Subject: Movers for our rental packing cells

Hello,

We rent out packing and assembly cells built round an endless linear-motor track. The carriages get hard use: two shifts, cardboard dust, nobody to oil them, and operators who pull them off the rail and shove them back on. We need our own passive movers in two lengths, 70 mm for tall tooling and 55 mm for close product pitches. We would take 3,000 pairs a year and hope to pay about €360 a pair.

The track is fixed. Heights below count from the lower edge of the magnets, widths from the track's middle plane. The rail has four running faces at 45 degrees. The upper pair faces down and outward through 7.5 mm out, 62.1 mm up; the lower pair faces up and outward through 7.0 mm out, 32.0 mm up. Curved rails are cut to our order. The motor is 22.1 mm thick and needs five alternating poles a side, 16.5 mm high at 10 mm pitch. It gives 30 N continuous, 100 N peak and 4 m/s. It pulls each magnet row with about 250 N, and draws an off-centre mover further over at up to 250 N per mm. Position is read from a passive copper-patterned flag, 31 mm wide, that hangs 45 mm below the magnets with its inner face 17.4 mm from the middle plane. The flag must sit within 0.2 mm of the tool dowels.

Each mover carries 0.7 kg of tooling on its top or either side: two M5 threads 6 mm deep at 26 mm, and two 4 mm H7 dowel holes at 42 mm. Please stay within 82 mm wide, 90 mm above the magnets' lower edge, and 750 g and 600 g for the long and short mover.

Rollers should last 10,000 km. Our fitters must be able to change them with hand tools and set nothing afterwards.

Regards,
Fleet engineering

## Design

The motor is simple for the mover: magnets on both sides, no cable, no board that needs power. The hard part is the running gear. It must hold two magnet rows centred on a 22.1 mm motor that tries to pull them off centre, run dry in dust, and need no setting after a roller change.

I use the brief's datums: y out from the middle plane, z up from the magnets' lower edge, x along travel. With 0.7 kg on board, 100 N accelerates the long mover at 100/1.365 = 73 m/s² and the short one at 100/1.225 = 82 m/s².

**Holding the magnets in the middle**

A recirculating-ball carriage is stiff, but it wants oil and cannot pass from straight to curve. Rollers on all four faces, set by eccentrics, would run, but every change means setting them, and wear opens play. So I take four fixed rollers under the upper faces and two sprung ones on the lower faces, at mid-length. The springs push the sprung rollers down and so lift the fixed ones against the rail.

The fixed rollers leave one motion free. Their contact normals cross at z 69.6, and the body can swing about that point, with the magnets 61 mm below. If each sprung roller slides by itself, only the springs resist: 2 × 43 N/mm × (45/61)² = 47 N/mm at the magnets, against 250 N/mm of pull. The mover would snap to one side. The springs would have to exceed 230 N/mm each, and the last 1 mm of lift would then add 230 N to each carrier.

I therefore tie the two carriers together. An arm from each reaches over the rail, and two 3 mm pins join the arms, so both rise and sink as one and a swing has to squeeze the tyres. I estimate 700 N/mm, still to be tested. The magnet faces stand 24 mm apart, which leaves 0.95 mm of air on each side.

**Where springs and arms fit**

Springs outside the walls would be easy to reach. The inner walls stand at y 28 on the long mover, and a 6 mm deep M5 thread needs a hole 7.3 mm deep. A 7.5 mm spring beside that reaches y 42.8, or 85.6 mm overall, over the 82 allowed. So the springs stand inside the wall thickness, round each carrier's guide pin. Arms above the roof would take the top tool face, so they run in a slot across it. At full lift they are still 0.5 mm below the top.

The spring has 1.5 mm wire, 7.5 mm outside and 5.5 active coils: 81,500 × 1.5⁴/(8 × 6³ × 5.5) = 43 N/mm. It is 18.7 mm free and 14.8 mm on the rail, so it pushes with 168 N. The carriers travel 1.5 mm and run 0.5 mm above their lower stop. That leaves 1.0 mm upward for joints and curve entries. The 0.5 mm below takes 0.18 mm of radial wear on every tyre, because fixed and sprung tyres each cost 1.4 mm of stroke per mm. Off the rail the stops hold the carriers, so nothing falls out when a mover is taken off.

At full lift the rail pushes each carrier sideways with about 215 N. Taken at the middle of the guide pin's 42 mm span, that bends the 4 mm pin to 215 × 42/4/6.28 = 360 MPa. A hardened dowel pin yields well above 1,000 MPa and carries this; a soft one would not.

**Rollers released from outside**

On a 45-degree face, 168 N of spring becomes 168/0.707 = 238 N on the sprung roller. Steel treads would want oil. Polyurethane is quiet but far softer, and the centring lives on tyre stiffness. I choose PA6, moulded round a turned stainless hub and locked by a round groove, with the tread turned true afterwards. Contact pressure on the short sprung tyre is about 40 MPa, with moist nylon at 1.4 GPa.

Every roller has two 686 bearings. At 120 N each, (1080/120)³ = 729 million turns, or 47,000 km on a 20.5 mm tyre. Using one bearing in all twelve rollers of the pair also serves the price.

The headed axle ends in a pilot with two flats. The flats sit in a matching hole, so the axle cannot turn, and one M4 countersunk screw from outside draws the whole stack tight. The fixed rollers' screws enter through the shoulders; the sprung ones are reached through a 3 mm key hole below the slot. All take a 2.5 mm key. On the long mover the screw heads lie 4.7 mm deep, and moulded plugs close the holes against dust. On the short one they lie only 1.2 mm deep, too shallow for a 3 mm plug, and stay open.

**An arch cut in two**

The body is 6061-T6. A sawn block for the long one would weigh 70 × 74 × 80.5 mm × 2.7 g/cm³ = 1.13 kg, most of it chips. Die casting would still need every seat, thread and dowel hole machined. At 3,000 a year an extruded arch pays for its die, so the price aim settles that. It is sawn, then milled, with all four roller seats cut in one set-up so that they agree.

The carrier slot costs strength. Above z 35 it parts the long arch into a front and a rear half, joined only by the legs below and the screwed spring caps above. The magnets' pull bends the roof, the short one's most: 250 N × 65 mm over 23.4 × 9.8 mm gives 43 MPa, with the four tool holes counted as right through. Even three times that at a hole's edge stays below the alloy's 240 MPa yield. Strength is ample; stiffness is what I want measured.

Carriers and caps are milled from the same alloy. The magnet plates are 7 mm mild steel, as back iron. Each hangs on two shoulder screws, 4 mm in reamed holes, and a third plain M3. The flag's holder fits a groove in the plate, and the flag's notch fits the holder. From tool dowel to flag the plays along travel add to as much as 0.03 + 0.03 + 0.02 + 0.05 = 0.13 mm either way with the plate level. Tilted on its shoulder screws, it swings the flag's lower edge 2 × 0.052/40 × 50 = 0.13 mm; groove and notch make that 0.20, provided the flag is pushed up square against the plate as it is screwed on. Across the rail, the holder's screw holes allow 0.2 mm.

**Putting it together**

Rollers are built aside. The two carriers, with bushes, steady pins and axle screws in place, are plugged together and lowered into the slot, and the guide pins are pressed down through them. Sprung rollers come in through the open ends, then the fixed ones, then springs and caps. The magnet plates slide up last. For a roller change the mover comes off the rail, and the fixed rollers come out before the sprung ones, which they block; the long mover's plugs are pierced, levered out and renewed.

**What it meets, and where it is thin**

- Lengths 70 and 55 mm, tool holes, poles and the flag's nominal place: met.
- Width: met, 74 and 70 mm of 82. Height: met, 80.5 and 78.2 mm of 90.
- Mass: met by estimate, about 665 and 525 g of 750 and 600.
- Centring against 250 N per mm: to be tested; the estimate is 700.
- 4 m/s: the smallest tyre turns at 4,020 rpm; tyre heating is to be tested.
- Flag within 0.2 mm: missed at worst, as plays can take it all. The plate needs closer-fitting shoulders and the holder a stop across the rail; hole positions must hold the rest, to be measured.
- 10,000 km: to be tested. The four sprung bearings of a short mover together reach about 13,500 km at 90% survival, and with the fixed ones it is about 11,600 km, before thrust is counted. Tyre wear in dust I cannot calculate.
- Hand tools, no setting: met, with a 2.5 mm key for the screws and a pick for the long mover's plugs; pilots and springs place the rollers.
- Shoved back on the rail: not shown. The sprung tyres hang 0.5 mm low and must climb the rail's end against 146 N of spring each; I need that end's shape to work out the push.
- 0.7 kg at 100 N, long mover: met only with the tool's centre up to 27 mm above the top face, or about 15 mm out from a side face. Its springs hold (336 − 13) N × 24 mm = 7.8 N·m of pitch, and 6.7 with worn tyres. A tool centred on the top face asks 5.3, and every 10 mm higher adds 0.5, so taller tooling has to run at less thrust.
- The same, short mover: missed. It holds 5.8 N·m new but 5.0 at the end of wear, against the same 5.3 for a tool centred on the top face. Change its rollers when the gap under the carrier is down to 0.2 mm, or limit it to 80 N. A tool centred more than 8 mm above the top face lifts a roller at full thrust even on new tyres, and a full load centred on a side face does so once they wear. Those are stopgaps: the spring that both movers share must be stronger, sized on worn tyres for whichever of your tools asks most, the highest on top or the furthest out from a side. The bearings of both movers must be rated up with it, as the short one's have only some 1,600 km in hand. That may cost room in the rollers, and the spring may need more round its guide pin.
- €360 a pair: not costed. The extrusion, the single bearing size and the stock pins and screws serve it; the many milling set-ups of the body work against it and must be priced before release.

Two points stay open. The curved rails must have their lower faces set in to suit one mover length, not both, because the sprung roller runs midway between the fixed ones. For both lengths to share a track, the curves must be cut for the short mover and the long one's carriers must have upward stroke enough for the difference on top of joints and curve entries; I need your curve radius to work out whether 1.0 mm will do for all three. And nothing wipes the rail, so dust is left to the bearing shields and the tyres. The greased guide bushes are unsealed too. Wipers and seals must be added, unless a run in cardboard dust shows they can be spared.

I have not yet put the stronger spring, its bearings, the flag's closer fits and stop, wipers and seals or any longer stroke into the model that follows. Spring, bearings, fits and stop hold up the release of both movers, and so do wipers and seals unless the dust run spares them; the stroke holds up the long one until your curve radius shows that 1.0 mm will do, or a longer stroke is in the model.

design.py (build123d, millimetres) builds the pieces and their assembly, and ends with product, the parts list, where each made piece names the folder of its shop programs. Its other words: bodies: what moves as one, the first standing still; joins: how the copies of a body hold; joints: a tree, each at 0 in the pose drawn; stops: copies that meet at the end of a range; loops: pins that close a linkage; springs: their two ends; order: each copy with the way it comes from, and how far; show: about six seconds of the product at work; stands: false if it is held, hung or bolted down; part_of: the larger machine; yearly: how many are made in a year; spec: the ratings, loads, sizes and flows of such a product; tools: tool points with their payload.

FILE: design.py
"""A pair of spring-loaded movers, 70 and 55 mm long, for a long-stator linear transport system.

In a mover's own frame x is the travel, y runs across the rail and z rises from the leg tips.
Rail, stator and position sensors belong to the track.
"""
from math import cos, degrees, radians, sin, sqrt
from types import SimpleNamespace

from build123d import *


# Guide rail: double-T with four running faces. Its curves are ordered to suit the mover's length: their lower faces are set in
# by the rise of the arc between the fixed rollers, so that the carriers keep their running height
SLANT = 45
RUN = sin(radians(SLANT))
UPPER_TRACK = (7.5, 62.1)  # y, z of a fixed tyre's line of contact
LOWER_TRACK = (7.0, 31.5)  # y, z of a sprung tyre's, with the carrier on its lower stop
MODULE_LENGTH, RUN_BACK = 250, 75  # one straight motor module, and how far into it the short mover stands

# Body
TIP_X, TIP_Y = 25, 25.5
END_CHAMFER, MOUTH_CHAMFER, SHOULDER_R = 1.5, 0.5, 2.5
LEDGE_Z, LEDGE_R = 56, 2
LIP_Y, LIP_H, LIP_GAP = 20, 1, 0.1
BEVEL_RUNOUT = 0.3
LEAD_IN = 0.3
KEY_HOLE_D = 3  # passes the 2.5 mm key of the sprung roller's screw

# Tool interface: M5 at 26 mm and 4 H7 dowel holes at 42 mm
TOOL_PITCH, TOOL_THREAD, TOOL_THREAD_DEPTH, TOOL_MOUTH = 26, 5, 6, 6.2
DOWEL_PITCH, DOWEL_D, DOWEL_DEPTH = 42, 4, 4.5
PAYLOAD_KG = 0.7

# Coarse threads and their screws, all with medium threadlocker; those that clamp take M2 0.3, M2.5 0.4, M3 1.1 and M4 1.5 N m
PITCH = {2: 0.4, 2.5: 0.45, 3: 0.5, 4: 0.7, 5: 0.8}
CLEARANCE = {2: 2.4, 2.5: 2.7, 3: 3.4, 4: 4.5}
TAP_RUNOUT = 1.6  # pitches of drilled hole under a thread
REAM_STOCK, REAM_RUNOUT = 0.2, 0.55
M3_BORE_D, M3_BORE_DEPTH = 6.5, 3.3
SUNK_HEAD_D, SUNK_LAND, SUNK_BORE_D = 8, 0.3, 8.4  # DIN 7991 M4

# Carriers. From each an arm reaches over the rail, in a slot of the roof, and two steady pins tie the arms together: both carriers
# rise and sink as one, and neither can swivel. Anywhere in the stroke, with new or worn tyres, this holds the magnets in the middle
# with about 700 N/mm, against the 250 N/mm with which they pull to one side
SLOT_GAP, FACE_RECESS = 0.9, 0.3  # a carrier stays clear of a tool on the side face
LIFT = 1.5  # from the slot's floor to the cap
RUN_LIFT = 0.5  # on the rail: 1 is left for joints and curves, and 0.5 for wear; the rollers are changed before the carriers reach the floor
COLUMN_BACK = 8.4  # from the side face
ARM_GAP, ARM_SINK, ARM_RELIEF = 0.5, 0.5, 1.2  # between the arms, under the top face at full lift, and behind the cap
FINGER_T, FINGER_TIP, FINGER_CORNER, CARRIER_FILLET = 5, 5.2, 3.2, 2.6
PIN_INSET, PIN_D, PIN_L, PIN_SINK = 4.7, 4, 50, 0.2
STEADY_PITCH, STEADY_D, STEADY_L, STEADY_SEAT, STEADY_DEPTH = 6, 3, 16, 7.5, 8.7  # ISO 8734 3 m6, one pressed into each arm
PIN_GRIP, PIN_PLAY = 0.02, 0.03
BUSH_SEAT_D, BUSH_GRIP, BUSH_L, FLANGE_D, FLANGE_T = 5.5, 0.03, 5, 7.4, 1  # pressed into an H7 seat up to the flange
BUSH_PLAY = 0.05  # greased; about 0.03 is left once the bush is pressed in
NOTCH_W, NOTCH_DEPTH, CAP_NOTCH_DEPTH = 6.5, 9.3, 1
POCKET_D, CAP_POCKET_DEPTH = 7.8, 5.5  # the spring's room behind the notch and in the cap
# 43 N/mm and 170 N on the rail. Both springs hold 5.8 N m (short) and 7.8 N m (long) of pitch; peak thrust with the payload on top asks 5.3
SPRING_D, SPRING_WIRE, SPRING_COILS, SPRING_FREE = 7.5, 1.5, 5.5, 18.7
SPRING_L = NOTCH_DEPTH - FLANGE_T + LIFT + CAP_POCKET_DEPTH
CARRIER_PEAK = 215  # N at full lift
CAP_T, CAP_R, CAP_SIDE_GAP, CAP_BACK_GAP = 14, 6.8, 0.6, 0.1
CAP_SCREW_INSET, CAP_SCREW_L, CAP_THREAD_DEPTH = 5.5, 12, 8
EDGE = 0.25

# Rollers. A sprung one bears 240 N: under 40 MPa on its polyamide tyre, and 47,000 km or more of bearing life
BEARING_BORE, BEARING_D, BEARING_W, INNER_RING_D = 6, 13, 5, 8.2  # 686ZZ, 1080 N
SHAFT_PLAY, BEARING_GRIP = 0.01, 0.015  # the N7 seats need bearings with 13 to 20 um of clearance (MC5)
SHIELD_RECESS, SHIELD_GAP, OUTER_RING_T = 0.3, 0.1, 0.7
WEB_BORE = BEARING_D - 2 * OUTER_RING_T
SPACER_D, SPACER_BORE, SPACER_T = 7.8, 6.1, 0.6
SEAT = BEARING_W + 1.5 * SPACER_T  # from a roller's middle to the face it is screwed to
KEY_GROOVE_R, KEY_GROOVE_DEPTH = 3, 0.3  # a round groove locks the tyre on its hub
TYRE_R = 0.8
# Two flats on the axle's pilot keep it from turning, so a roller is fitted and changed by its screw alone, from outside
PILOT_L, PILOT_FLATS, PILOT_R, PILOT_LEAD, FLATS_L = 2.4, 4.95, 2, 0.6, 2.6
PILOT_DEPTH, PILOT_PLAY, FLATS_PLAY, SCREW_WAY_D = 3, 0.02, 0.1, 6.2
AXLE_L, AXLE_THREAD_DEPTH = 2 * (BEARING_W + SPACER_T) + PILOT_L, 8.5
AXLE_STEP, AXLE_FLANGE_T, SOCKET_DEPTH = 0.3, 0.7, 1.6
FIXED_SCREW_L, FIXED_SCREW_TOP, SPRUNG_SCREW_L = 16, 11.6, 10  # the top is measured from the seat
PLUG_D, PLUG_T, PLUG_GRIP = 12.5, 3, 0.1
PLUG_WALL, PLUG_SKIRT = 1, 0.7  # pierced and levered out; a spare roller comes with a new one

# Magnet set: five poles, 24 mm between the magnets for a 22.1 mm motor
SEAT_Y = 22
PLATE_L, PLATE_H, PLATE_T = 50, 16.5, 7
POLES, POLE_PITCH, MAGNET_W, MAGNET_T = 5, 10, 9, 3
RIB_W, RIB_H = 0.8, 0.4  # space the magnets while the glue cures
PLATE_SCREWS, MIDDLE_SCREW_Z, MIDDLE_SCREW_L = [(-20, 4.8), (20, 4.8)], 11.7, 8  # x and z of the outer pair
# The outer pair are shoulder screws, 4 f9 in H7 holes of leg and plate: they dowel the plate to the tool holes
FIT_D, FIT_PLAY, FIT_L, FIT_THREAD_L, FIT_HEAD_D, FIT_LEG, FIT_DEPTH = 4, 0.02, 4, 4.5, 6, 2, 2.3
THRUST_PEAK, MAGNET_PULL = 100, 250  # N on a mover along the rail, and on each plate toward the stator

# Encoder flag and its holder. The holder's tongue fits a groove of the plate; the flag's notch fits the holder's foot, and its
HOLDER_TOP_W, HOLDER_LOW_W, HOLDER_H, HOLDER_T = 44, 35, 11.3, 3
FOOT_W, FOOT_T, FOOT_REACH = 12.2, 3, 6.95
TONGUE_W, TONGUE_H, TONGUE_PLAY = 11, 1, 0.04
FOOT_SCREW_PITCH, FOOT_SCREW_Y, FOOT_SCREW_L, FOOT_THREAD_DEPTH = 7, 4.95, 8, 4.7
FLAG_W, FLAG_TIP_W, FLAG_T, FLAG_DROP, FLAG_KNEE = 31, 17.4, 1.6, 45, 31.6
FLAG_NOTCH, FLAG_NOTCH_PLAY, FLAG_NOTCH_R, FLAG_HOLE_D = 5.6, 0.1, 1, 2.9
FLAG_SCREW_PITCH, FLAG_SCREW_Z, FLAG_SCREW_L = 18, 4.3, 5
WASHER_D, WASHER_T = 6, 0.5  # ISO 7089 M2.5

LONG = SimpleNamespace(
    name="Long", grams=665, at=(0, 0), yaw=0,
    length=70, width=74, height=80.5, shoulder_z=64, end_z=54, floor_z=35, row_z=50,
    wall_y=28, crease_z=22.3, ceiling_z=70.3, relief_y=12.7, relief_r=4.5,
    boss_w=31, boss_z=71.8, slot_w=15.4, cap_screw_x=11.6, middle_screw_leg=2,
    roller_x=24, fixed_d=21, sprung_d=25, roller_w=11, hub_d=17, plugged=True,
    flange_d=10, head_d=8.5, head_h=2.6, socket_d=4.5,
)
SHORT = SimpleNamespace(
    name="Short", grams=525, at=(115, -101), yaw=-15,
    length=55, width=70, height=78.2, shoulder_z=61, end_z=45, floor_z=33.5, row_z=49.5,
    wall_y=25.7, crease_z=20.2, ceiling_z=68.4, relief_y=11.8, relief_r=4,
    boss_w=27, boss_z=70, slot_w=13.6, cap_screw_x=10.7, middle_screw_leg=4,
    roller_x=17.8, fixed_d=19, sprung_d=20.5, roller_w=9.5, hub_d=15, plugged=False,
    flange_d=8.6, head_d=6.8, head_h=2.4, socket_d=3.9,
)
MOVERS = (LONG, SHORT)

for m in MOVERS:
    m.side_y = m.width / 2
    m.top_y = m.side_y - (m.height - m.shoulder_z)
    m.leg_r = (m.floor_z**2 + (m.side_y - TIP_Y) ** 2) / (2 * (m.side_y - TIP_Y))
    m.end_r = (m.end_z**2 + (m.length / 2 - TIP_X) ** 2) / (2 * (m.length / 2 - TIP_X))
    m.fixed_centre = Vector(0, *UPPER_TRACK) + Vector(0, RUN, -RUN) * m.fixed_d / 2
    m.sprung_centre = Vector(0, *LOWER_TRACK) + Vector(0, RUN, RUN) * m.sprung_d / 2
    m.fixed_seat = m.fixed_centre + Vector(0, RUN, RUN) * SEAT
    m.sprung_seat = m.sprung_centre + Vector(0, RUN, -RUN) * SEAT
    m.shoulder_t = (m.side_y + m.shoulder_z - m.fixed_seat.Y - m.fixed_seat.Z) * RUN
    m.carrier_origin = Vector(0, m.side_y - PIN_INSET, m.floor_z + FLANGE_T)
    m.carrier_w = m.slot_w - 2 * SLOT_GAP
    m.carrier_h = m.boss_z - LIFT - m.carrier_origin.Z
    m.arm_z = m.height - ARM_SINK - LIFT
    m.arm_end = Vector(0, ARM_GAP / 2, (m.ceiling_z + m.arm_z) / 2) - m.carrier_origin
    m.pin_seat = PIN_L + PIN_SINK + m.floor_z - m.height
    m.cap_h = m.height - m.boss_z

UP = (Align.CENTER, Align.CENTER, Align.MIN)
DOWN = (Align.CENTER, Align.CENTER, Align.MAX)
SIDES = (Rot(0, 0, 180), Rot(0, 0, 0))  # the flag's side, then the other


def along_x(*distances):
    return [(way * d / 2, 0) for d in distances for way in (-1, 1)]


def drilled_depth(thread, depth):
    return depth + TAP_RUNOUT * PITCH[thread]


def turned(points):
    """A half section (radius, z) to revolve about z."""
    with BuildSketch(Plane.XZ) as half:
        Polygon(*points, align=None)
    return half.sketch


def stepped_hole(*steps):
    """The room of a hole that enters at z = 0, from (diameter, depth) corners."""
    with BuildPart() as hole:
        revolve(turned([(0, -steps[0][1]), *[(d / 2, -depth) for d, depth in steps], (0, -steps[-1][1])]), Axis.Z)
    return hole.part


def plain_hole(d, depth, lead=LEAD_IN):
    return stepped_hole((d + 2 * lead, 0), (d, lead), (d, depth))


def pilot_drill(d):
    return round(d - REAM_STOCK, 1)


def reamed_hole(d, depth, lead=LEAD_IN):
    return stepped_hole((d + 2 * lead, 0), (d, lead), (d, depth), (pilot_drill(d), depth), (pilot_drill(d), depth + REAM_RUNOUT))


def tapped_hole(thread, depth, mouth):
    core = thread - PITCH[thread]
    return stepped_hole((mouth, 0), (thread, (mouth - thread) / 2), (thread, depth), (core, depth), (core, drilled_depth(thread, depth)))


def open_slot(width, back, front, radius):
    """A pocket in plan, round at its back and open toward +y."""
    with BuildSketch() as plan:
        with Locations((0, (back + front) / 2)):
            Rectangle(width, front - back)
        fillet(plan.vertices().group_by(Axis.Y)[0], radius)
    return plan.sketch


def spring_notch(z):
    with BuildSketch(Plane.XY.offset(z)) as plan:
        SlotCenterPoint((0, PIN_INSET), (0, 0), NOTCH_W)
    return plan.sketch


def with_flats(d, flats):
    """A round with two flats that face along x."""
    with BuildSketch() as section:
        Circle(d / 2)
        Rectangle(flats, 2 * d, mode=Mode.INTERSECT)
        fillet(section.vertices(), PILOT_R)
    return section.sketch


def pilot_hole():
    return with_flats(BEARING_BORE + PILOT_PLAY, PILOT_FLATS + FLATS_PLAY)


# ---------------------------------------------------------------- body


def end_x(m, z):
    """Half the body's length at a height on the legs."""
    return m.length / 2 - m.end_r + sqrt(m.end_r**2 - max(m.end_z - z, 0) ** 2)


def leg_y(m, z):
    """Half its width there."""
    return m.side_y - m.leg_r + sqrt(m.leg_r**2 - max(m.floor_z - z, 0) ** 2)


def chamfer_reach(m, z):
    """Distance of the legs' chamfer from the middle, along the diagonal."""
    return (end_x(m, z) + leg_y(m, z) - END_CHAMFER) * RUN


def seat_ends(m):
    """y, z of both edges of the slanted face that carries the fixed rollers."""
    level = m.fixed_seat.Y + m.fixed_seat.Z
    centre_z = m.ceiling_z - m.relief_r
    off = (level - m.relief_y - centre_z) * RUN
    y = m.relief_y + (off + sqrt(m.relief_r**2 - off**2)) * RUN
    return (y, level - y), (level - LEDGE_Z, LEDGE_Z)


def bevel_ends(m):
    """x, y of the bevel that runs from the magnet plate's corner out to the inner wall."""
    start, end = Vector(PLATE_L / 2 - BEVEL_RUNOUT, SEAT_Y), Vector(end_x(m, m.crease_z) + BEVEL_RUNOUT, m.wall_y)
    return start + (start - end) * (SEAT_Y - LIP_Y + 1) / (m.wall_y - SEAT_Y), end


def outer_section(m):
    top = [(m.side_y, m.shoulder_z), (m.top_y, m.height)]
    with BuildSketch(Plane.YZ) as section:
        with BuildLine():
            Polyline((m.side_y, m.floor_z), *top, (0, m.height), (0, 0), (TIP_Y, 0))
            TangentArc((m.side_y, m.floor_z), (TIP_Y, 0), tangent=(0, -1))
        make_face()
        fillet([section.vertices().sort_by_distance(corner)[0] for corner in top], SHOULDER_R)
        mirror(about=Plane.YZ)
    return section.sketch


def tunnel_section(m):
    upper, lower = seat_ends(m)
    with BuildSketch(Plane.YZ) as section:
        with BuildLine():
            Polyline(upper, lower, (m.wall_y, LEDGE_Z), (m.wall_y, m.crease_z), (LIP_Y, PLATE_H + LIP_H), (LIP_Y, PLATE_H + LIP_GAP),
                     (SEAT_Y, PLATE_H + LIP_GAP), (SEAT_Y, -1), (0, -1), (0, m.ceiling_z), (m.relief_y, m.ceiling_z))
            TangentArc((m.relief_y, m.ceiling_z), upper, tangent=(1, 0))
        make_face()
        fillet(section.vertices().sort_by_distance((m.wall_y, LEDGE_Z))[0], LEDGE_R)
        mirror(about=Plane.YZ)
    return section.sketch


def side_outline(m):
    with BuildSketch(Plane.XZ) as outline:
        with BuildLine():
            Polyline((TIP_X, 0), (0, 0), (0, m.height + 1), (m.length / 2, m.height + 1), (m.length / 2, m.end_z))
            TangentArc((m.length / 2, m.end_z), (TIP_X, 0), tangent=(0, -1))
        make_face()
        mirror(about=Plane.YZ)
    return outline.sketch


def leg_chamfer(m):
    heights = [m.end_z - k * (m.end_z + 1) / 12 for k in range(13)]
    curve = [(chamfer_reach(m, z), z) for z in heights]
    with BuildSketch(Plane.XZ) as beyond:
        with BuildLine():
            Spline(*curve)
            Polyline(curve[-1], (m.width, -1), (m.width, m.end_z), curve[0])
        make_face()
    return beyond.sketch


def screw_seat(m):
    """Depth under the shoulder at which a fixed roller's countersink begins."""
    return m.shoulder_t - FIXED_SCREW_TOP + SUNK_LAND - (SUNK_BORE_D - SUNK_HEAD_D) / 2


def screw_way(m):
    """The room of a fixed roller's screw, from the shoulder inward."""
    mouth = [(PLUG_D, -1), (PLUG_D, PLUG_T), (SUNK_BORE_D, PLUG_T)] if m.plugged else [(SUNK_BORE_D, -1)]
    return stepped_hole(*mouth, (SUNK_BORE_D, screw_seat(m)), (SCREW_WAY_D, screw_seat(m) + (SUNK_BORE_D - SCREW_WAY_D) / 2), (SCREW_WAY_D, m.shoulder_t - PILOT_DEPTH))


def body(m):
    with BuildPart() as part:
        # Arch with tapered legs, chamfered round both ends
        extrude(outer_section(m), m.length / 2, both=True)
        chamfer([e for e in part.faces().filter_by(Axis.X).edges() if e.center().Z > m.floor_z], END_CHAMFER)
        extrude(side_outline(m), m.width, both=True, mode=Mode.INTERSECT)
        for k in range(4):
            extrude(Rot(0, 0, 90 * k + 45) * leg_chamfer(m), m.width, both=True, mode=Mode.SUBTRACT)
        extrude(tunnel_section(m), m.length, both=True, mode=Mode.SUBTRACT)
        chamfer([e for e in part.edges() if abs(e.center().X) > TIP_X and abs(e.center().Y) < m.wall_y + 0.1 and m.crease_z + 1 < e.center().Z < m.ceiling_z + 0.1], MOUTH_CHAMFER)

        # Bevels that bring the legs' inner edges back to the magnet plates
        inner, outer = bevel_ends(m)
        with BuildSketch():
            Polygon(inner, (m.length, inner.Y), (m.length, outer.Y), outer, align=None)
            mirror(about=Plane.YZ)
            mirror(about=Plane.XZ)
        extrude(amount=m.crease_z, dir=(0, 0, 1), mode=Mode.SUBTRACT)

        # A boss on each shoulder with the cap's pocket, and the carriers' slot
        with BuildSketch(Plane.YZ):
            Polygon((m.side_y, LEDGE_Z + 1), (m.side_y, m.boss_z), (m.top_y, m.boss_z), align=None)
            mirror(about=Plane.YZ)
        extrude(amount=m.boss_w / 2, both=True)
        pocket = open_slot(m.boss_w + 2 * CAP_SIDE_GAP, m.side_y - CAP_T - CAP_BACK_GAP, m.side_y + 1, CAP_R)
        for side in SIDES:
            extrude(side * Pos(0, 0, m.boss_z) * pocket, m.height, mode=Mode.SUBTRACT)
        with Locations((0, 0, m.floor_z)):
            Box(m.slot_w, 2 * m.width, m.height, align=UP, mode=Mode.SUBTRACT)

        # Guide pin seats and cap screws
        with Locations(*[side * Pos(0, m.carrier_origin.Y, m.floor_z) for side in SIDES]):
            add(reamed_hole(PIN_D - PIN_GRIP, m.pin_seat), mode=Mode.SUBTRACT)
        with Locations(*[side * Pos(0, m.side_y - CAP_SCREW_INSET, m.boss_z) for side in SIDES]):
            with Locations(*along_x(2 * m.cap_screw_x)):
                add(tapped_hole(3, CAP_THREAD_DEPTH, 3 + LEAD_IN), mode=Mode.SUBTRACT)

        # Axle bores through the shoulders, and the key hole behind each sprung roller
        with Locations(*[place * Pos(0, 0, SEAT + m.shoulder_t) for place in fixed_places(m)]):
            add(screw_way(m), mode=Mode.SUBTRACT)
        for place in fixed_places(m):
            extrude(place * Pos(0, 0, SEAT) * pilot_hole(), PILOT_DEPTH + 1, both=True, mode=Mode.SUBTRACT)
        with Locations(*[place * Pos(0, 0, SEAT) for place in sprung_places(m)]):
            Cylinder(KEY_HOLE_D / 2, m.side_y, align=UP, mode=Mode.SUBTRACT)

        # Tool holes on both sides
        with Locations(Pos(0, 0, m.height), *[side * Pos(0, m.side_y, m.row_z) * Rot(-90, 0, 0) for side in SIDES]):
            with Locations(*along_x(TOOL_PITCH)):
                add(tapped_hole(TOOL_THREAD, TOOL_THREAD_DEPTH, TOOL_MOUTH), mode=Mode.SUBTRACT)
            with Locations(*along_x(DOWEL_PITCH)):
                add(reamed_hole(DOWEL_D, DOWEL_DEPTH, EDGE), mode=Mode.SUBTRACT)

        # Counterbores of the magnet plates' screws
        for places, d in ((PLATE_SCREW_PLACES, FIT_D), (middle_screw_places(m), CLEARANCE[3])):
            with Locations(*places):
                Cylinder(M3_BORE_D / 2, m.side_y, align=UP, mode=Mode.SUBTRACT)
                Cylinder(d / 2, PLATE_T, align=DOWN, mode=Mode.SUBTRACT)
    return part.part


def make_long_body():
    return body(LONG)


def make_short_body():
    return body(SHORT)


def plug_outline():
    """Radius and z round half of the plug: a cup whose skirt grips the bore."""
    outside, inside = (PLUG_D + PLUG_GRIP) / 2, PLUG_D / 2 - PLUG_SKIRT
    return [(0, 0), (outside, 0), (outside, 2 * EDGE - PLUG_T), (outside - EDGE, -PLUG_T), (inside, -PLUG_T), (inside - 0.1, -PLUG_WALL - EDGE),
            (inside - 0.1 - EDGE, -PLUG_WALL), (0, -PLUG_WALL)]


def make_shoulder_plug():
    with BuildPart() as plug:
        revolve(turned(plug_outline()), Axis.Z)
    return plug.part


# ---------------------------------------------------------------- sprung carriers; origins lie on the guide pin


def carrier_corners(m):
    """y, z and radius of each corner of the carrier's side view: column, arm and slanted finger. The arm keeps outside the rail's tunnel."""
    origin, seat = m.carrier_origin, m.sprung_seat
    front, column, top = m.side_y - FACE_RECESS, m.side_y - COLUMN_BACK, origin.Z + m.carrier_h
    rise, cove, level = m.side_y - CAP_T - ARM_RELIEF, m.relief_y + m.relief_r, m.fixed_seat.Y + m.fixed_seat.Z
    back, tip = seat + Vector(0, RUN, -RUN) * FINGER_T, FINGER_TIP * RUN
    corners = [(front, origin.Z, 0), (front, top, 0), (rise, top, CARRIER_FILLET), (rise + top - m.arm_z, m.arm_z, CARRIER_FILLET),
               (ARM_GAP / 2, m.arm_z, 0), (ARM_GAP / 2, m.ceiling_z, 0), (cove, m.ceiling_z, m.relief_r), (cove, level - cove, 0),
               (level - LEDGE_Z, LEDGE_Z, 0), (column, LEDGE_Z, CARRIER_FILLET), (column, seat.Z + column - seat.Y, CARRIER_FILLET),
               (seat.Y - tip, seat.Z - tip, 0), (back.Y - tip, back.Z - tip, 0), (back.Y + origin.Z - back.Z, origin.Z, CARRIER_FILLET)]
    return [(y - origin.Y, z - origin.Z, r) for y, z, r in corners]


def steady_places(m):
    """In the arm's end: the seat of its own steady pin, and the hole for that of the other arm."""
    return [Pos(m.arm_end) * Pos(x, 0, 0) * Rot(90, 0, 0) for x, _ in along_x(STEADY_PITCH)]


def carrier(m):
    corners = carrier_corners(m)
    finger = Pos(m.sprung_seat - m.carrier_origin) * Rot(SLANT, 0, 0)
    with BuildPart() as part:
        with BuildSketch(Plane.YZ) as profile:
            Polygon(*[(y, z) for y, z, _ in corners], align=None)
            for y, z, r in corners:
                if r:
                    fillet(profile.vertices().sort_by_distance((y, z))[0], r)
        extrude(amount=m.carrier_w / 2, both=True)
        chamfer(part.faces().sort_by(Axis.Y)[-1].edges().filter_by(Axis.Z), EDGE)
        chamfer(part.faces().sort_by_distance((finger * Pos(0, -FINGER_TIP, -FINGER_T / 2)).position)[0].edges().filter_by(Axis.X, reverse=True), FINGER_CORNER)

        # The spring's notch and pocket, and the seat of the two bushes
        extrude(spring_notch(m.carrier_h - NOTCH_DEPTH), NOTCH_DEPTH, mode=Mode.SUBTRACT)
        with Locations((0, 0, m.carrier_h)):
            add(plain_hole(POCKET_D, NOTCH_DEPTH, EDGE), mode=Mode.SUBTRACT)
        with Locations(Pos(0, 0, m.carrier_h - NOTCH_DEPTH), Rot(180, 0, 0)):
            add(plain_hole(BUSH_SEAT_D, m.carrier_h / 2, EDGE / 2), mode=Mode.SUBTRACT)

        # Holes of the steady pins
        seat, guide = steady_places(m)
        add(seat * reamed_hole(STEADY_D - PIN_GRIP, STEADY_SEAT), mode=Mode.SUBTRACT)
        add(guide * reamed_hole(STEADY_D + PIN_PLAY, STEADY_DEPTH), mode=Mode.SUBTRACT)

        # The axle's pilot hole and its screw's countersink in the finger
        sink = SUNK_HEAD_D + 2 * SUNK_LAND
        extrude(finger * pilot_hole(), -FINGER_T, mode=Mode.SUBTRACT)
        add(finger * stepped_hole((CLEARANCE[4], FINGER_T - (sink - CLEARANCE[4]) / 2), (sink, FINGER_T), (sink, 2 * FINGER_T)), mode=Mode.SUBTRACT)
    return part.part


def make_long_carrier():
    return carrier(LONG)


def make_short_carrier():
    return carrier(SHORT)


def cap(m):
    with BuildPart() as part:
        extrude(open_slot(m.boss_w, PIN_INSET - CAP_T, PIN_INSET, CAP_R), m.cap_h)
        chamfer(part.faces().filter_by(Axis.Z).edges(), EDGE)
        extrude(spring_notch(0), CAP_NOTCH_DEPTH, mode=Mode.SUBTRACT)
        with Locations((0, PIN_INSET - CAP_SCREW_INSET, m.cap_h)):
            with Locations(*along_x(2 * m.cap_screw_x)):
                CounterBoreHole(CLEARANCE[3] / 2, M3_BORE_D / 2, M3_BORE_DEPTH)

        # The spring's pocket, and the hole that locates the cap on the guide pin
        with Locations(Rot(180, 0, 0)):
            add(plain_hole(POCKET_D, CAP_POCKET_DEPTH, EDGE), mode=Mode.SUBTRACT)
        with Locations(Pos(0, 0, CAP_POCKET_DEPTH) * Rot(180, 0, 0)):
            add(plain_hole(PIN_D + PIN_GRIP, m.cap_h), mode=Mode.SUBTRACT)
    return part.part


def make_long_cap():
    return cap(LONG)


def make_short_cap():
    return cap(SHORT)


def make_guide_bush():
    """Its flange is the spring's seat above and the carrier's stop below."""
    bore, outside = (PIN_D + BUSH_PLAY) / 2, (BUSH_SEAT_D + BUSH_GRIP) / 2
    with BuildPart() as bush:
        revolve(turned([(bore, EDGE - BUSH_L), (bore + EDGE, -BUSH_L), (outside - EDGE / 2, -BUSH_L), (outside, 2 * EDGE - BUSH_L), (outside, 0),
                        (FLANGE_D / 2, 0), (FLANGE_D / 2, FLANGE_T), (bore, FLANGE_T)]), Axis.Z)
    return bush.part


def make_spring():
    """The room of the coils, as fitted."""
    with BuildPart() as spring:
        Cylinder(SPRING_D / 2, SPRING_L, align=UP)
        Hole(SPRING_D / 2 - SPRING_WIRE)
    return spring.part


# ---------------------------------------------------------------- rollers; z points at the seat, from the roller's middle


def key_groove(m):
    with BuildSketch(Plane.XZ) as section:
        with Locations((m.hub_d / 2 - KEY_GROOVE_DEPTH + KEY_GROOVE_R, 0)):
            Circle(KEY_GROOVE_R)
        Rectangle(m.hub_d, m.roller_w, mode=Mode.INTERSECT)
    return section.sketch


def hub(m):
    seat, end = (BEARING_D - BEARING_GRIP) / 2, m.roller_w / 2
    half = [(WEB_BORE / 2, SPACER_T / 2), (seat, SPACER_T / 2), (seat, end - LEAD_IN), (seat + LEAD_IN, end), (m.hub_d / 2, end)]
    with BuildPart() as part:
        revolve(turned(half + [(r, -z) for r, z in reversed(half)]), Axis.Z)
        revolve(key_groove(m), Axis.Z, mode=Mode.SUBTRACT)
    return part.part


def make_long_hub():
    return hub(LONG)


def make_short_hub():
    return hub(SHORT)


def tyre(m, d):
    with BuildPart() as part:
        Cylinder(d / 2, m.roller_w)
        fillet(part.edges().filter_by(GeomType.CIRCLE), TYRE_R)
        Hole(m.hub_d / 2)
        revolve(key_groove(m), Axis.Z)
    return part.part


def make_long_fixed_tyre():
    return tyre(LONG, LONG.fixed_d)


def make_long_sprung_tyre():
    return tyre(LONG, LONG.sprung_d)


def make_short_fixed_tyre():
    return tyre(SHORT, SHORT.fixed_d)


def make_short_sprung_tyre():
    return tyre(SHORT, SHORT.sprung_d)


def six_lobes(d):
    """Outline of an ISO 10664 hexalobular socket."""
    return [((r := d * (0.43 + 0.07 * cos(radians(6 * a)))) * cos(radians(a)), r * sin(radians(a))) for a in range(0, 360, 10)]


def axle_head(m):
    """Radius and z of the head, from the face that bears on the inner ring upward."""
    flange = AXLE_STEP + AXLE_FLANGE_T
    return [(SPACER_D / 2, 0), (m.flange_d / 2, AXLE_STEP), (m.flange_d / 2, flange), (m.head_d / 2, flange),
            (m.head_d / 2, m.head_h - LEAD_IN), (m.head_d / 2 - LEAD_IN, m.head_h)]


def axle(m):
    shank = (BEARING_BORE - SHAFT_PLAY) / 2
    with BuildPart() as part:
        revolve(turned([(0, -AXLE_L), (shank - PILOT_LEAD, -AXLE_L), (shank, PILOT_LEAD - AXLE_L), (shank, 0), *axle_head(m), (0, m.head_h)]), Axis.Z)
        with BuildSketch(Plane.XY.offset(-AXLE_L)):
            Circle(BEARING_BORE)
            add(with_flats(BEARING_BORE, PILOT_FLATS), mode=Mode.SUBTRACT)
        extrude(amount=FLATS_L, mode=Mode.SUBTRACT)
        with BuildSketch(Plane.XY.offset(m.head_h)):
            Polygon(*six_lobes(m.socket_d), align=None)
        extrude(amount=-SOCKET_DEPTH, mode=Mode.SUBTRACT)
        with Locations(Pos(0, 0, -AXLE_L) * Rot(180, 0, 0)):
            add(tapped_hole(4, AXLE_THREAD_DEPTH, 4 + EDGE), mode=Mode.SUBTRACT)
    return part.part


def make_long_axle():
    return axle(LONG)


def make_short_axle():
    return axle(SHORT)


def make_spacer():
    with BuildPart() as spacer:
        Cylinder(SPACER_D / 2, SPACER_T)
        Hole(SPACER_BORE / 2)
    return spacer.part


def inner_ring():
    with BuildPart() as ring:
        Cylinder(INNER_RING_D / 2, BEARING_W, align=UP)
        Hole(BEARING_BORE / 2)
    return ring.part


def outer_ring():
    """With its balls and shields."""
    with BuildPart() as ring:
        Cylinder(BEARING_D / 2, BEARING_W, align=UP)
        Hole(INNER_RING_D / 2 + SHIELD_GAP)
        with Locations((0, 0, 0), (0, 0, BEARING_W)):
            Cylinder(WEB_BORE / 2, 2 * SHIELD_RECESS, mode=Mode.SUBTRACT)
    return ring.part


# ---------------------------------------------------------------- magnet set; origins lie on the plate's back, at its lower edge


def make_magnet_plate():
    with BuildPart() as plate:
        Box(PLATE_L, PLATE_T, PLATE_H, align=(Align.CENTER, Align.MAX, Align.MIN))
        with BuildSketch():
            with Locations((0, -PLATE_T - RIB_H / 2)):
                with GridLocations(POLE_PITCH, 1, POLES - 1, 1):
                    Rectangle(RIB_W, RIB_H)
        extrude(amount=PLATE_H)
        with Locations(*[Pos(x, 0, z) * Rot(-90, 0, 0) for x, z in PLATE_SCREWS]):
            add(reamed_hole(FIT_D, FIT_DEPTH), mode=Mode.SUBTRACT)
            Cylinder(3 / 2, PLATE_T, align=DOWN, mode=Mode.SUBTRACT)
        with Locations(Pos(0, 0, MIDDLE_SCREW_Z) * Rot(-90, 0, 0)):
            add(plain_hole(3, PLATE_T, LEAD_IN / 2), mode=Mode.SUBTRACT)

        # Groove and threads for the flag's holder
        Box(TONGUE_W + TONGUE_PLAY, 3 * PLATE_T, TONGUE_H, align=UP, mode=Mode.SUBTRACT)
        with Locations(*[Pos(x, -FOOT_SCREW_Y, TONGUE_H) * Rot(180, 0, 0) for x, _ in along_x(FOOT_SCREW_PITCH)]):
            add(tapped_hole(2, FOOT_THREAD_DEPTH, 2 + LEAD_IN), mode=Mode.SUBTRACT)
    return plate.part


def make_magnet():
    with BuildPart() as magnet:
        Box(MAGNET_W, MAGNET_T, PLATE_H, align=(Align.CENTER, Align.MAX, Align.MIN))
        chamfer(magnet.edges().filter_by(Axis.Z), LEAD_IN)
    return magnet.part


def holder_corners():
    return [(-HOLDER_TOP_W / 2, 0), (-HOLDER_LOW_W / 2, -HOLDER_H), (HOLDER_LOW_W / 2, -HOLDER_H), (HOLDER_TOP_W / 2, 0)]


def make_flag_holder():
    with BuildPart() as holder:
        with BuildSketch(Plane.XZ):
            Polygon(*holder_corners(), align=None)
        extrude(amount=HOLDER_T)
        Box(FOOT_W, FOOT_REACH, FOOT_T, align=(Align.CENTER, Align.MAX, Align.MAX))
        Box(TONGUE_W, FOOT_REACH, TONGUE_H, align=(Align.CENTER, Align.MAX, Align.MIN))
        chamfer(holder.faces().sort_by(Axis.Z)[-1].edges().filter_by(Axis.Y), EDGE)
        with Locations(*[(x, -FOOT_SCREW_Y, TONGUE_H) for x, _ in along_x(FOOT_SCREW_PITCH)]):
            Hole(CLEARANCE[2] / 2)
        with Locations(*[Pos(x, -HOLDER_T, -FLAG_SCREW_Z) * Rot(90, 0, 0) for x, _ in along_x(FLAG_SCREW_PITCH)]):
            add(plain_hole(2.5, HOLDER_T, LEAD_IN / 2), mode=Mode.SUBTRACT)
    return holder.part


def flag_corners():
    """x, y and radius round the flag; its notch fits over the holder's foot."""
    notch = (FOOT_W + FLAG_NOTCH_PLAY) / 2
    half = [(FLAG_TIP_W / 2, -FLAG_DROP, 0), (FLAG_W / 2, -FLAG_KNEE, 0), (FLAG_W / 2, 0, 0), (notch, 0, 0), (notch, -FLAG_NOTCH, FLAG_NOTCH_R)]
    return half + [(-x, y, r) for x, y, r in reversed(half)]


def make_flag():
    with BuildPart() as flag:
        with BuildSketch() as outline:
            Polygon(*[(x, y) for x, y, _ in flag_corners()], align=None)
            fillet([outline.vertices().sort_by_distance((x, y))[0] for x, y, r in flag_corners() if r], FLAG_NOTCH_R)
            with Locations(*[(x, -FLAG_SCREW_Z) for x, _ in along_x(FLAG_SCREW_PITCH)]):
                Circle(FLAG_HOLE_D / 2, mode=Mode.SUBTRACT)
        extrude(amount=FLAG_T)
    return flag.part


# ---------------------------------------------------------------- standard parts


def socket_screw(d, length, head, key):
    """head: radius and z from the shank outward."""
    point, top = 0.12 * d, head[-1][1]
    with BuildPart() as screw:
        revolve(turned([(0, -length), (d / 2 - point, -length), (d / 2, point - length), *head, (0, top)]), Axis.Z)
        with BuildSketch(Plane.XY.offset(top)):
            RegularPolygon(key / 2, 6, major_radius=False)
        extrude(amount=-0.55 * (top - head[0][1]), mode=Mode.SUBTRACT)
    return screw.part


def cap_screw(d, length):
    """ISO 4762."""
    head_d, key = {2: (3.8, 1.5), 3: (5.5, 2.5)}[d]
    return socket_screw(d, length, [(d / 2, 0), (head_d / 2, 0), (head_d / 2, 0.9 * d), (head_d / 2 - 0.08 * d, d)], key)


def button_screw(length):
    """ISO 7380 M2.5."""
    return socket_screw(2.5, length, [(1.25, 0), (2.35, 0), (2.35, 0.3), (1.9, 0.9), (1.1, 1.35)], 1.5)


def sunk_screw(length):
    """DIN 7991 M4."""
    return socket_screw(4, length, [(2, 2 - SUNK_HEAD_D / 2 - SUNK_LAND), (SUNK_HEAD_D / 2, -SUNK_LAND), (SUNK_HEAD_D / 2, 0)], 2.5)


def shoulder_screw():
    """M3 with a ground shoulder."""
    shoulder = (FIT_D - FIT_PLAY) / 2
    with BuildPart() as screw:
        add(socket_screw(3, FIT_L + FIT_THREAD_L, [(1.5, 0), (FIT_HEAD_D / 2, 0), (FIT_HEAD_D / 2, 2.7), (FIT_HEAD_D / 2 - 0.3, 3)], 2.5))
        revolve(turned([(0, 0), (shoulder, 0), (shoulder, EDGE - FIT_L), (shoulder - EDGE, -FIT_L), (0, -FIT_L)]), Axis.Z)
    return screw.part


def flag_washer():
    with BuildPart() as washer:
        Cylinder(WASHER_D / 2, WASHER_T, align=UP)
        Hole(CLEARANCE[2.5] / 2)
    return washer.part


def dowel(d, length):
    with BuildPart() as pin:
        Cylinder(d / 2, length, align=UP)
        chamfer(pin.edges().filter_by(GeomType.CIRCLE), d / 10)
    return pin.part


# ---------------------------------------------------------------- places in a mover


def stand(m):
    return Pos(*m.at, FLAG_DROP) * Rot(0, 0, m.yaw)


def fixed_places(m):
    return [side * Pos(x, 0, 0) * Pos(m.fixed_centre) * Rot(-SLANT, 0, 0) for side in SIDES for x, _ in along_x(2 * m.roller_x)]


def sprung_places(m):
    return [side * Pos(m.sprung_centre) * Rot(SLANT - 180, 0, 0) for side in SIDES]


def roller_places(m):
    return fixed_places(m) + sprung_places(m)


def bearing_places(m):
    return [p * Pos(0, 0, z) for p in roller_places(m) for z in (-SPACER_T / 2 - BEARING_W, SPACER_T / 2)]


def axle_places(m):
    return [p * Pos(0, 0, SPACER_T - SEAT) * Rot(180, 0, 0) for p in roller_places(m)]


def carrier_places(m):
    return [side * Pos(m.carrier_origin) for side in SIDES]


def cap_places(m):
    return [p * Pos(0, 0, m.carrier_h + LIFT) for p in carrier_places(m)]


def middle_screw_places(m):
    return [side * Pos(0, SEAT_Y + m.middle_screw_leg, MIDDLE_SCREW_Z) * Rot(-90, 0, 0) for side in SIDES]


PLATE_SCREW_PLACES = [side * Pos(x, SEAT_Y + FIT_LEG, z) * Rot(-90, 0, 0) for side in SIDES for x, z in PLATE_SCREWS]
PLATE_PLACES = [side * Pos(0, SEAT_Y, 0) for side in SIDES]
FLAG_SCREW_PLACES = [Pos(x, -HOLDER_T - FLAG_T, -FLAG_SCREW_Z) * Rot(90, 0, 0) for x, _ in along_x(FLAG_SCREW_PITCH)]
POLE_XS = [(k - (POLES - 1) / 2) * POLE_PITCH for k in range(POLES)]

if __name__ == "__main__":
    def copies(piece, places, movers=MOVERS):
        return [stand(m) * place * piece for m in movers for place in places(m)]

    def on_holder(*places):
        return lambda m: [PLATE_PLACES[0] * place for place in places]

    assembly = Compound(children=[
        stand(LONG) * make_long_body(),  # Long body-1
        *copies(make_long_carrier(), carrier_places, [LONG]),  # Long carrier
        *copies(make_long_cap(), cap_places, [LONG]),  # Long cap
        *copies(make_long_hub(), roller_places, [LONG]),  # Long hub
        *copies(make_long_fixed_tyre(), fixed_places, [LONG]),  # Long fixed tyre
        *copies(make_long_sprung_tyre(), sprung_places, [LONG]),  # Long sprung tyre
        *copies(inner_ring(), bearing_places, [LONG]),  # Long bearing inner ring
        *copies(outer_ring(), bearing_places, [LONG]),  # Long bearing outer ring
        *copies(make_long_axle(), axle_places, [LONG]),  # Long axle
        *copies(make_shoulder_plug(), lambda m: [p * Pos(0, 0, SEAT + m.shoulder_t) for p in fixed_places(m)], [LONG]),  # Shoulder plug
        stand(SHORT) * make_short_body(),  # Short body-1
        *copies(make_short_carrier(), carrier_places, [SHORT]),  # Short carrier
        *copies(make_short_cap(), cap_places, [SHORT]),  # Short cap
        *copies(make_short_hub(), roller_places, [SHORT]),  # Short hub
        *copies(make_short_fixed_tyre(), fixed_places, [SHORT]),  # Short fixed tyre
        *copies(make_short_sprung_tyre(), sprung_places, [SHORT]),  # Short sprung tyre
        *copies(inner_ring(), bearing_places, [SHORT]),  # Short bearing inner ring
        *copies(outer_ring(), bearing_places, [SHORT]),  # Short bearing outer ring
        *copies(make_short_axle(), axle_places, [SHORT]),  # Short axle
        *copies(make_spacer(), lambda m: [p * Pos(0, 0, z) for p in roller_places(m) for z in (0, SEAT - SPACER_T / 2)]),  # Spacer
        *copies(sunk_screw(FIXED_SCREW_L), lambda m: [p * Pos(0, 0, SEAT + FIXED_SCREW_TOP) for p in fixed_places(m)]),  # Fixed axle screw
        *copies(sunk_screw(SPRUNG_SCREW_L), lambda m: [p * Pos(0, 0, SEAT + FINGER_T) for p in sprung_places(m)]),  # Sprung axle screw
        *copies(make_guide_bush(), lambda m: [p * end for p in carrier_places(m) for end in (Rot(180, 0, 0), Pos(0, 0, m.carrier_h - NOTCH_DEPTH))]),  # Guide bush
        *copies(dowel(PIN_D, PIN_L), lambda m: [p * Pos(0, 0, -FLANGE_T - m.pin_seat) for p in carrier_places(m)]),  # Guide pin
        *copies(dowel(STEADY_D, STEADY_L), lambda m: [p * steady_places(m)[0] * Pos(0, 0, -STEADY_SEAT) for p in carrier_places(m)]),  # Steady pin
        *copies(make_spring(), lambda m: [p * Pos(0, 0, CAP_POCKET_DEPTH - SPRING_L) for p in cap_places(m)]),  # Spring
        *copies(cap_screw(3, CAP_SCREW_L), lambda m: [p * Pos(x, PIN_INSET - CAP_SCREW_INSET, m.cap_h - M3_BORE_DEPTH) for p in cap_places(m) for x, _ in along_x(2 * m.cap_screw_x)]),  # Cap screw
        *copies(make_magnet_plate(), lambda m: PLATE_PLACES),  # Magnet plate
        *copies(make_magnet(), lambda m: [p * Pos(x, -PLATE_T, 0) for p in PLATE_PLACES for x in POLE_XS]),  # Magnet
        *copies(shoulder_screw(), lambda m: PLATE_SCREW_PLACES),  # Plate screw
        *copies(cap_screw(3, MIDDLE_SCREW_L), middle_screw_places),  # Middle plate screw
        *copies(make_flag_holder(), on_holder(Pos(0, 0, 0))),  # Flag holder
        *copies(cap_screw(2, FOOT_SCREW_L), on_holder(*[Pos(x, -FOOT_SCREW_Y, -FOOT_T) * Rot(180, 0, 0) for x, _ in along_x(FOOT_SCREW_PITCH)])),  # Holder screw
        *copies(make_flag(), on_holder(Pos(0, -HOLDER_T, 0) * Rot(90, 0, 0))),  # Flag
        *copies(flag_washer(), on_holder(*FLAG_SCREW_PLACES)),  # Flag washer
        *copies(button_screw(FLAG_SCREW_L), on_holder(*[p * Pos(0, 0, WASHER_T) for p in FLAG_SCREW_PLACES])),  # Flag screw
    ])


# ---------------------------------------------------------------- what moves, what holds, and in which order it goes together


def point(m, place, at=(0, 0, 0)):
    return [round(v, 4) for v in (stand(m) * place * Pos(at)).position]


def way(m, place, vector):
    return [round(b - a, 4) for a, b in zip((stand(m) * place).position, (stand(m) * place * Pos(vector)).position)]


def nth(m, piece, each, *ks):
    """Names of a mover's copies of a piece that both movers use, each times."""
    return [f"{piece}-{MOVERS.index(m) * each + k + 1}" for k in ks or range(each)]


def own(m, piece, *ks):
    return [f"{m.name} {piece}-{k + 1}" for k in ks]


def thread(d, start, end, male=False):
    return {"male": male, "d": d, "pitch": PITCH[d], "from": start, "to": end}


HERE = Pos(0, 0, 0)
bodies, joins, loops, stops, springs, order = {}, [], [], [], [], []

# Each mover travels on the track's rail by itself, without end on a loop. Off the track, one module's length of it
# is given to the short mover and counted from the long one
joints = [{"name": "travel", "type": "slide", "on": "long mover", "moves": "short mover", "hosted": True,
           "at": point(SHORT, HERE, (0, 0, SHORT.row_z)), "axis": way(SHORT, HERE, (1, 0, 0)), "range": [-RUN_BACK, MODULE_LENGTH - RUN_BACK]}]

for m in MOVERS:
    mover, frame = f"{m.name.lower()} mover", own(m, "body", 0)
    bodies[mover] = frame + own(m, "cap", 0, 1) + [name for piece, each in (
        ("Fixed axle screw", 4), ("Guide pin", 2), ("Spring", 2), ("Cap screw", 4), ("Magnet plate", 2), ("Plate screw", 4), ("Middle plate screw", 2),
        ("Magnet", 2 * POLES), ("Flag holder", 1), ("Holder screw", 2), ("Flag", 1), ("Flag washer", 2), ("Flag screw", 2)) for name in nth(m, piece, each)]
    order.append({"put": frame, "from": [0, 0, 1], "travel": m.height})

    # The carriers are plugged together by their steady pins and lowered into the slot, and the guide pins are pressed down through them
    pair = [f"{m.name.lower()} carrier {s + 1}" for s in range(2)]
    for s, place in enumerate(carrier_places(m)):
        name, slider, steady = pair[s], own(m, "carrier", s), nth(m, "Steady pin", 2, s)
        bushes, pin, screw = nth(m, "Guide bush", 4, 2 * s, 2 * s + 1), nth(m, "Guide pin", 2, s), nth(m, "Sprung axle screw", 2, s)
        bodies[name] = slider + bushes + steady + screw
        lift = f"{m.name.lower()} preload {s + 1}"
        joints.append({"name": lift, "type": "slide", "on": mover, "moves": name, "at": point(m, place), "axis": [0, 0, 1], "range": [0, LIFT]})
        stops += [{"joint": lift, "at": 0, "between": bushes[:1] + frame}, {"joint": lift, "at": LIFT, "between": slider + own(m, "cap", s)}]
        springs.append({"copy": nth(m, "Spring", 2, s)[0], "from": [name, point(m, cap_places(m)[s], (0, 0, CAP_POCKET_DEPTH - SPRING_L))],
                        "to": [mover, point(m, cap_places(m)[s], (0, 0, CAP_POCKET_DEPTH))]})
        joins += [[part, *slider, "press"] for part in bushes + steady] + [[*pin, *frame, "press"]]
        order.append({"group": name, "steps": [
            {"put": slider}, {"put": bushes[:1], "from": [0, 0, -1], "travel": 15}, {"put": bushes[1:], "from": [0, 0, 1], "travel": 20},
            {"put": steady, "from": way(m, place, (0, -1, 0)), "travel": 15}, {"put": screw, "from": way(m, sprung_places(m)[s], (0, 0, 1)), "travel": 20}]})
    across = way(m, HERE, (0, 1, 0))
    loops.append({"between": pair, "at": point(m, carrier_places(m)[0] * steady_places(m)[0], (0, 0, STEADY_L / 4)), "axis": across})
    order += [{"group": f"{mover} carriers", "steps": [{"put": [f"@{pair[0]}"]}, {"put": [f"@{pair[1]}"], "from": across, "travel": 20}]},
              {"put": [f"@{mover} carriers"], "from": [0, 0, 1], "travel": 60},
              {"put": nth(m, "Guide pin", 2), "from": [0, 0, 1], "travel": 60}]

    # Rollers are built aside and come in through the open ends, the sprung ones first
    for k in (4, 5, 0, 1, 2, 3):
        place, sprung = roller_places(m)[k], k > 3
        name = f"{m.name.lower()} sprung roller {k - 3}" if sprung else f"{m.name.lower()} fixed roller {k + 1}"
        base = f"{m.name.lower()} carrier {k - 3}" if sprung else mover
        wheel, tread, shaft = own(m, "hub", k), own(m, "sprung tyre", k - 4) if sprung else own(m, "fixed tyre", k), own(m, "axle", k)
        inners, outers = own(m, "bearing inner ring", 2 * k, 2 * k + 1), own(m, "bearing outer ring", 2 * k, 2 * k + 1)
        spacers = nth(m, "Spacer", 12, 2 * k, 2 * k + 1)
        behind, before = way(m, place, (0, 0, 1)), way(m, place, (0, 0, -1))
        bodies[name] = wheel + tread + outers
        bodies[base] += shaft + inners + spacers
        joints.append({"name": name, "type": "hinge", "on": base, "moves": name, "at": point(m, place), "axis": behind})
        joins += [[*tread, *wheel, "overmould"]] + [[ring, *wheel, "press"] for ring in outers]
        off_seat = SPRUNG_SCREW_L - FINGER_T + PILOT_L + LEAD_IN if sprung else PILOT_L + LEAD_IN
        order += [  # the tyre is not pushed on but moulded round its hub
            {"group": name, "steps": [{"put": wheel}, {"put": tread, "from": behind, "travel": 15},
                                      {"put": [inners[0], outers[0]], "from": before, "travel": 15}, {"put": shaft, "from": before, "travel": 20},
                                      {"put": spacers[:1], "from": behind, "travel": 15}, {"put": [inners[1], outers[1]], "from": behind, "travel": 15},
                                      {"put": spacers[1:], "from": behind, "travel": 10}]},
            {"put": [f"@{name}"], "path": [way(m, place, (0, 0, -off_seat)), way(m, place, (50 if k % 2 else -50, 0, 0))]}]
        if not sprung:
            order.append({"put": nth(m, "Fixed axle screw", 4, k), "from": behind, "travel": 25})
        if not sprung and m.plugged:
            bodies[mover].append(f"Shoulder plug-{k + 1}")
            joins.append([f"Shoulder plug-{k + 1}", *frame, "press"])
            order.append({"put": [f"Shoulder plug-{k + 1}"], "from": behind, "travel": 15})

    # Springs and caps; a cap meets the spring just before it is on its guide pin, and its screws draw it down
    order += [{"put": copies, "from": [0, 0, 1], "travel": 25} for copies in (nth(m, "Spring", 2), own(m, "cap", 0, 1), nth(m, "Cap screw", 4))]

    # Magnet plates slide up under their lips; neighbouring magnets have opposite poles, and so have those that face each other
    for s, place in enumerate(PLATE_PLACES):
        name, plate, inward = f"{m.name.lower()} magnet set {s + 1}", nth(m, "Magnet plate", 2, s), way(m, place, (0, -1, 0))
        magnets = nth(m, "Magnet", 2 * POLES, *range(s * POLES, (s + 1) * POLES))
        screws = nth(m, "Plate screw", 4, 2 * s, 2 * s + 1) + nth(m, "Middle plate screw", 2, s)
        flag = [{"put": nth(m, "Flag holder", 1), "from": [0, 0, -1], "travel": 15}, {"put": nth(m, "Holder screw", 2), "from": [0, 0, -1], "travel": 20},
                *[{"put": nth(m, piece, each), "from": inward, "travel": 15} for piece, each in (("Flag", 1), ("Flag washer", 2), ("Flag screw", 2))]]
        joins += [[magnet, *plate, "glue"] for magnet in magnets]
        order += [{"group": name, "steps": [{"put": plate}, {"put": magnets, "from": inward, "travel": 10}] + (flag if s == 0 else [])},
                  {"put": [f"@{name}"], "from": [0, 0, -1], "travel": 25},
                  {"put": screws, "from": way(m, place, (0, 1, 0)), "travel": 25}]


def run_to(long_x, short_x, seconds, lift=RUN_LIFT):
    """Both movers go to a place on the track, seen from the long one, and each roller turns by what it rolls."""
    move = {"travel": short_x - long_x}
    for m, x in zip(MOVERS, (long_x, short_x)):
        name = m.name.lower()
        for s, sense in enumerate((1, -1)):
            move[f"{name} preload {s + 1}"] = lift
            move[f"{name} sprung roller {s + 1}"] = round(-sense * degrees(2 * x / m.sprung_d))
            for k in (1, 2):
                move[f"{name} fixed roller {2 * s + k}"] = round(sense * degrees(2 * x / m.fixed_d))
    return {"move": move, "seconds": seconds}


ALUMINIUM = {"material": "aluminium 6061-T6", "finish": "aluminium"}
POLYAMIDE = {"material": "PA6", "finish": "#f1f2e8 plastic"}


def made(piece, **words):
    return {piece: {"folder": piece.lower().replace(" ", "_"), **words}}


def sunk(length):
    return {"bought": f"DIN 7991 M4x{length} countersunk socket screw", "material": "stainless steel 304", "finish": "stainless steel",
            "threads": [thread(4, [0, 0, 2 - SUNK_HEAD_D / 2 - SUNK_LAND], [0, 0, -length], male=True)]}


def hardened_pin(d, length):
    return {"bought": f"hardened and ground dowel pin ISO 8734 {d} m6 x {length}", "material": "bearing steel 100Cr6", "finish": "steel"}


pieces, bearing = {}, {"bought": "BEARING 686", "material": "bearing steel 100Cr6", "finish": "steel"}  # ordered as 686ZZ MC5
for m in MOVERS:
    pieces |= (made(f"{m.name} body", **ALUMINIUM) | made(f"{m.name} carrier", **ALUMINIUM) | made(f"{m.name} cap", **ALUMINIUM)
               | made(f"{m.name} hub", material="stainless steel 303", finish="stainless steel")
               | made(f"{m.name} fixed tyre", **POLYAMIDE) | made(f"{m.name} sprung tyre", **POLYAMIDE)
               | made(f"{m.name} axle", material="stainless steel 304", finish="stainless steel")
               | {f"{m.name} bearing inner ring": bearing, f"{m.name} bearing outer ring": bearing})

# Peak thrust and the magnets' pull on each plate, and the rail's push on each carrier at full lift
loads = []
for m in MOVERS:
    for s, place in enumerate(PLATE_PLACES):
        on = {"on": nth(m, "Magnet plate", 2, s)[0], "at": point(m, place, (0, -PLATE_T, PLATE_H / 2))}
        loads += [{**on, "newtons": THRUST_PEAK / 2, "way": way(m, HERE, (1, 0, 0))}, {**on, "newtons": MAGNET_PULL, "way": way(m, place, (0, -1, 0))},
                  {"joint": f"{m.name.lower()} preload {s + 1}", "newtons": CARRIER_PEAK}]

# Electrics: a mover has no cable or supply. The track's 48 V coils push the magnets with 30 N continuous and 100 N peak
# at up to 4 m/s, and its 24 V sensors read the flag's copper without contact.
product = {
    "name": "Spring-loaded linear transport movers, 70 and 55 mm",
    "yearly": 3000,
    "part_of": "linear transport system (guide rail and motor modules)",
    "stands": False,  # a mover hangs on its rail
    "pieces": {
        **pieces,
        **made("Shoulder plug", material="PP", finish="#c8cacd plastic"),
        **made("Spacer", material="stainless steel 303", finish="stainless steel"),
        **made("Guide bush", material="phosphor bronze", finish="tin"),
        **made("Spring", material="spring steel", finish="blackened steel"),
        **made("Magnet plate", material="mild steel S235", finish="steel"),
        **made("Flag holder", **ALUMINIUM),
        **made("Flag", material="FR4", finish="#2c2e30 plastic"),
        "Magnet": {"bought": "NdFeB N45H block magnet 16.5 x 9 x 3, black epoxy", "material": "NdFeB", "finish": "black paint", "grams": 3.3},
        "Guide pin": hardened_pin(PIN_D, PIN_L),
        "Steady pin": hardened_pin(STEADY_D, STEADY_L),
        "Fixed axle screw": sunk(FIXED_SCREW_L),
        "Sprung axle screw": sunk(SPRUNG_SCREW_L),
        "Cap screw": {"bought": f"ISO4762 M3x{CAP_SCREW_L}", "finish": "stainless steel"},
        "Plate screw": {"bought": f"socket shoulder screw {FIT_D} f9 x {FIT_L}, M3 x {FIT_THREAD_L}", "material": "stainless steel 304", "finish": "stainless steel",
                        "threads": [thread(3, [0, 0, -FIT_L], [0, 0, -FIT_L - FIT_THREAD_L], male=True)]},
        "Middle plate screw": {"bought": f"ISO4762 M3x{MIDDLE_SCREW_L}", "finish": "stainless steel"},
        "Holder screw": {"bought": f"ISO4762 M2x{FOOT_SCREW_L}", "finish": "stainless steel"},
        "Flag washer": {"bought": "ISO7089 M2.5", "finish": "stainless steel"},
        "Flag screw": {"bought": f"ISO7380 M2.5x{FLAG_SCREW_L}", "finish": "stainless steel"},
    },
    "bodies": bodies,
    "joins": joins,
    "joints": joints,
    "loops": loops,
    "stops": stops,
    "springs": springs,
    "order": order,
    "tools": [{"on": f"{m.name} body-1", "at": point(m, HERE, (0, 0, m.height)), "payload_kg": PAYLOAD_KG} for m in MOVERS],
    "show": [run_to(0, 0, 0.4), run_to(100, 270, 1.4), run_to(340, 270, 1.6), run_to(400, 400, 1, lift=LIFT - 0.2), run_to(0, 0, 1.4), run_to(0, 0, 0.4, lift=0)],
    "spec": {"grams": LONG.grams + SHORT.grams,
             "size": [None, None, LONG.height + FLAG_DROP], "mates": [[f"{m.name} body-1", f"M{TOOL_THREAD}"] for m in MOVERS], "loads": loads},
}
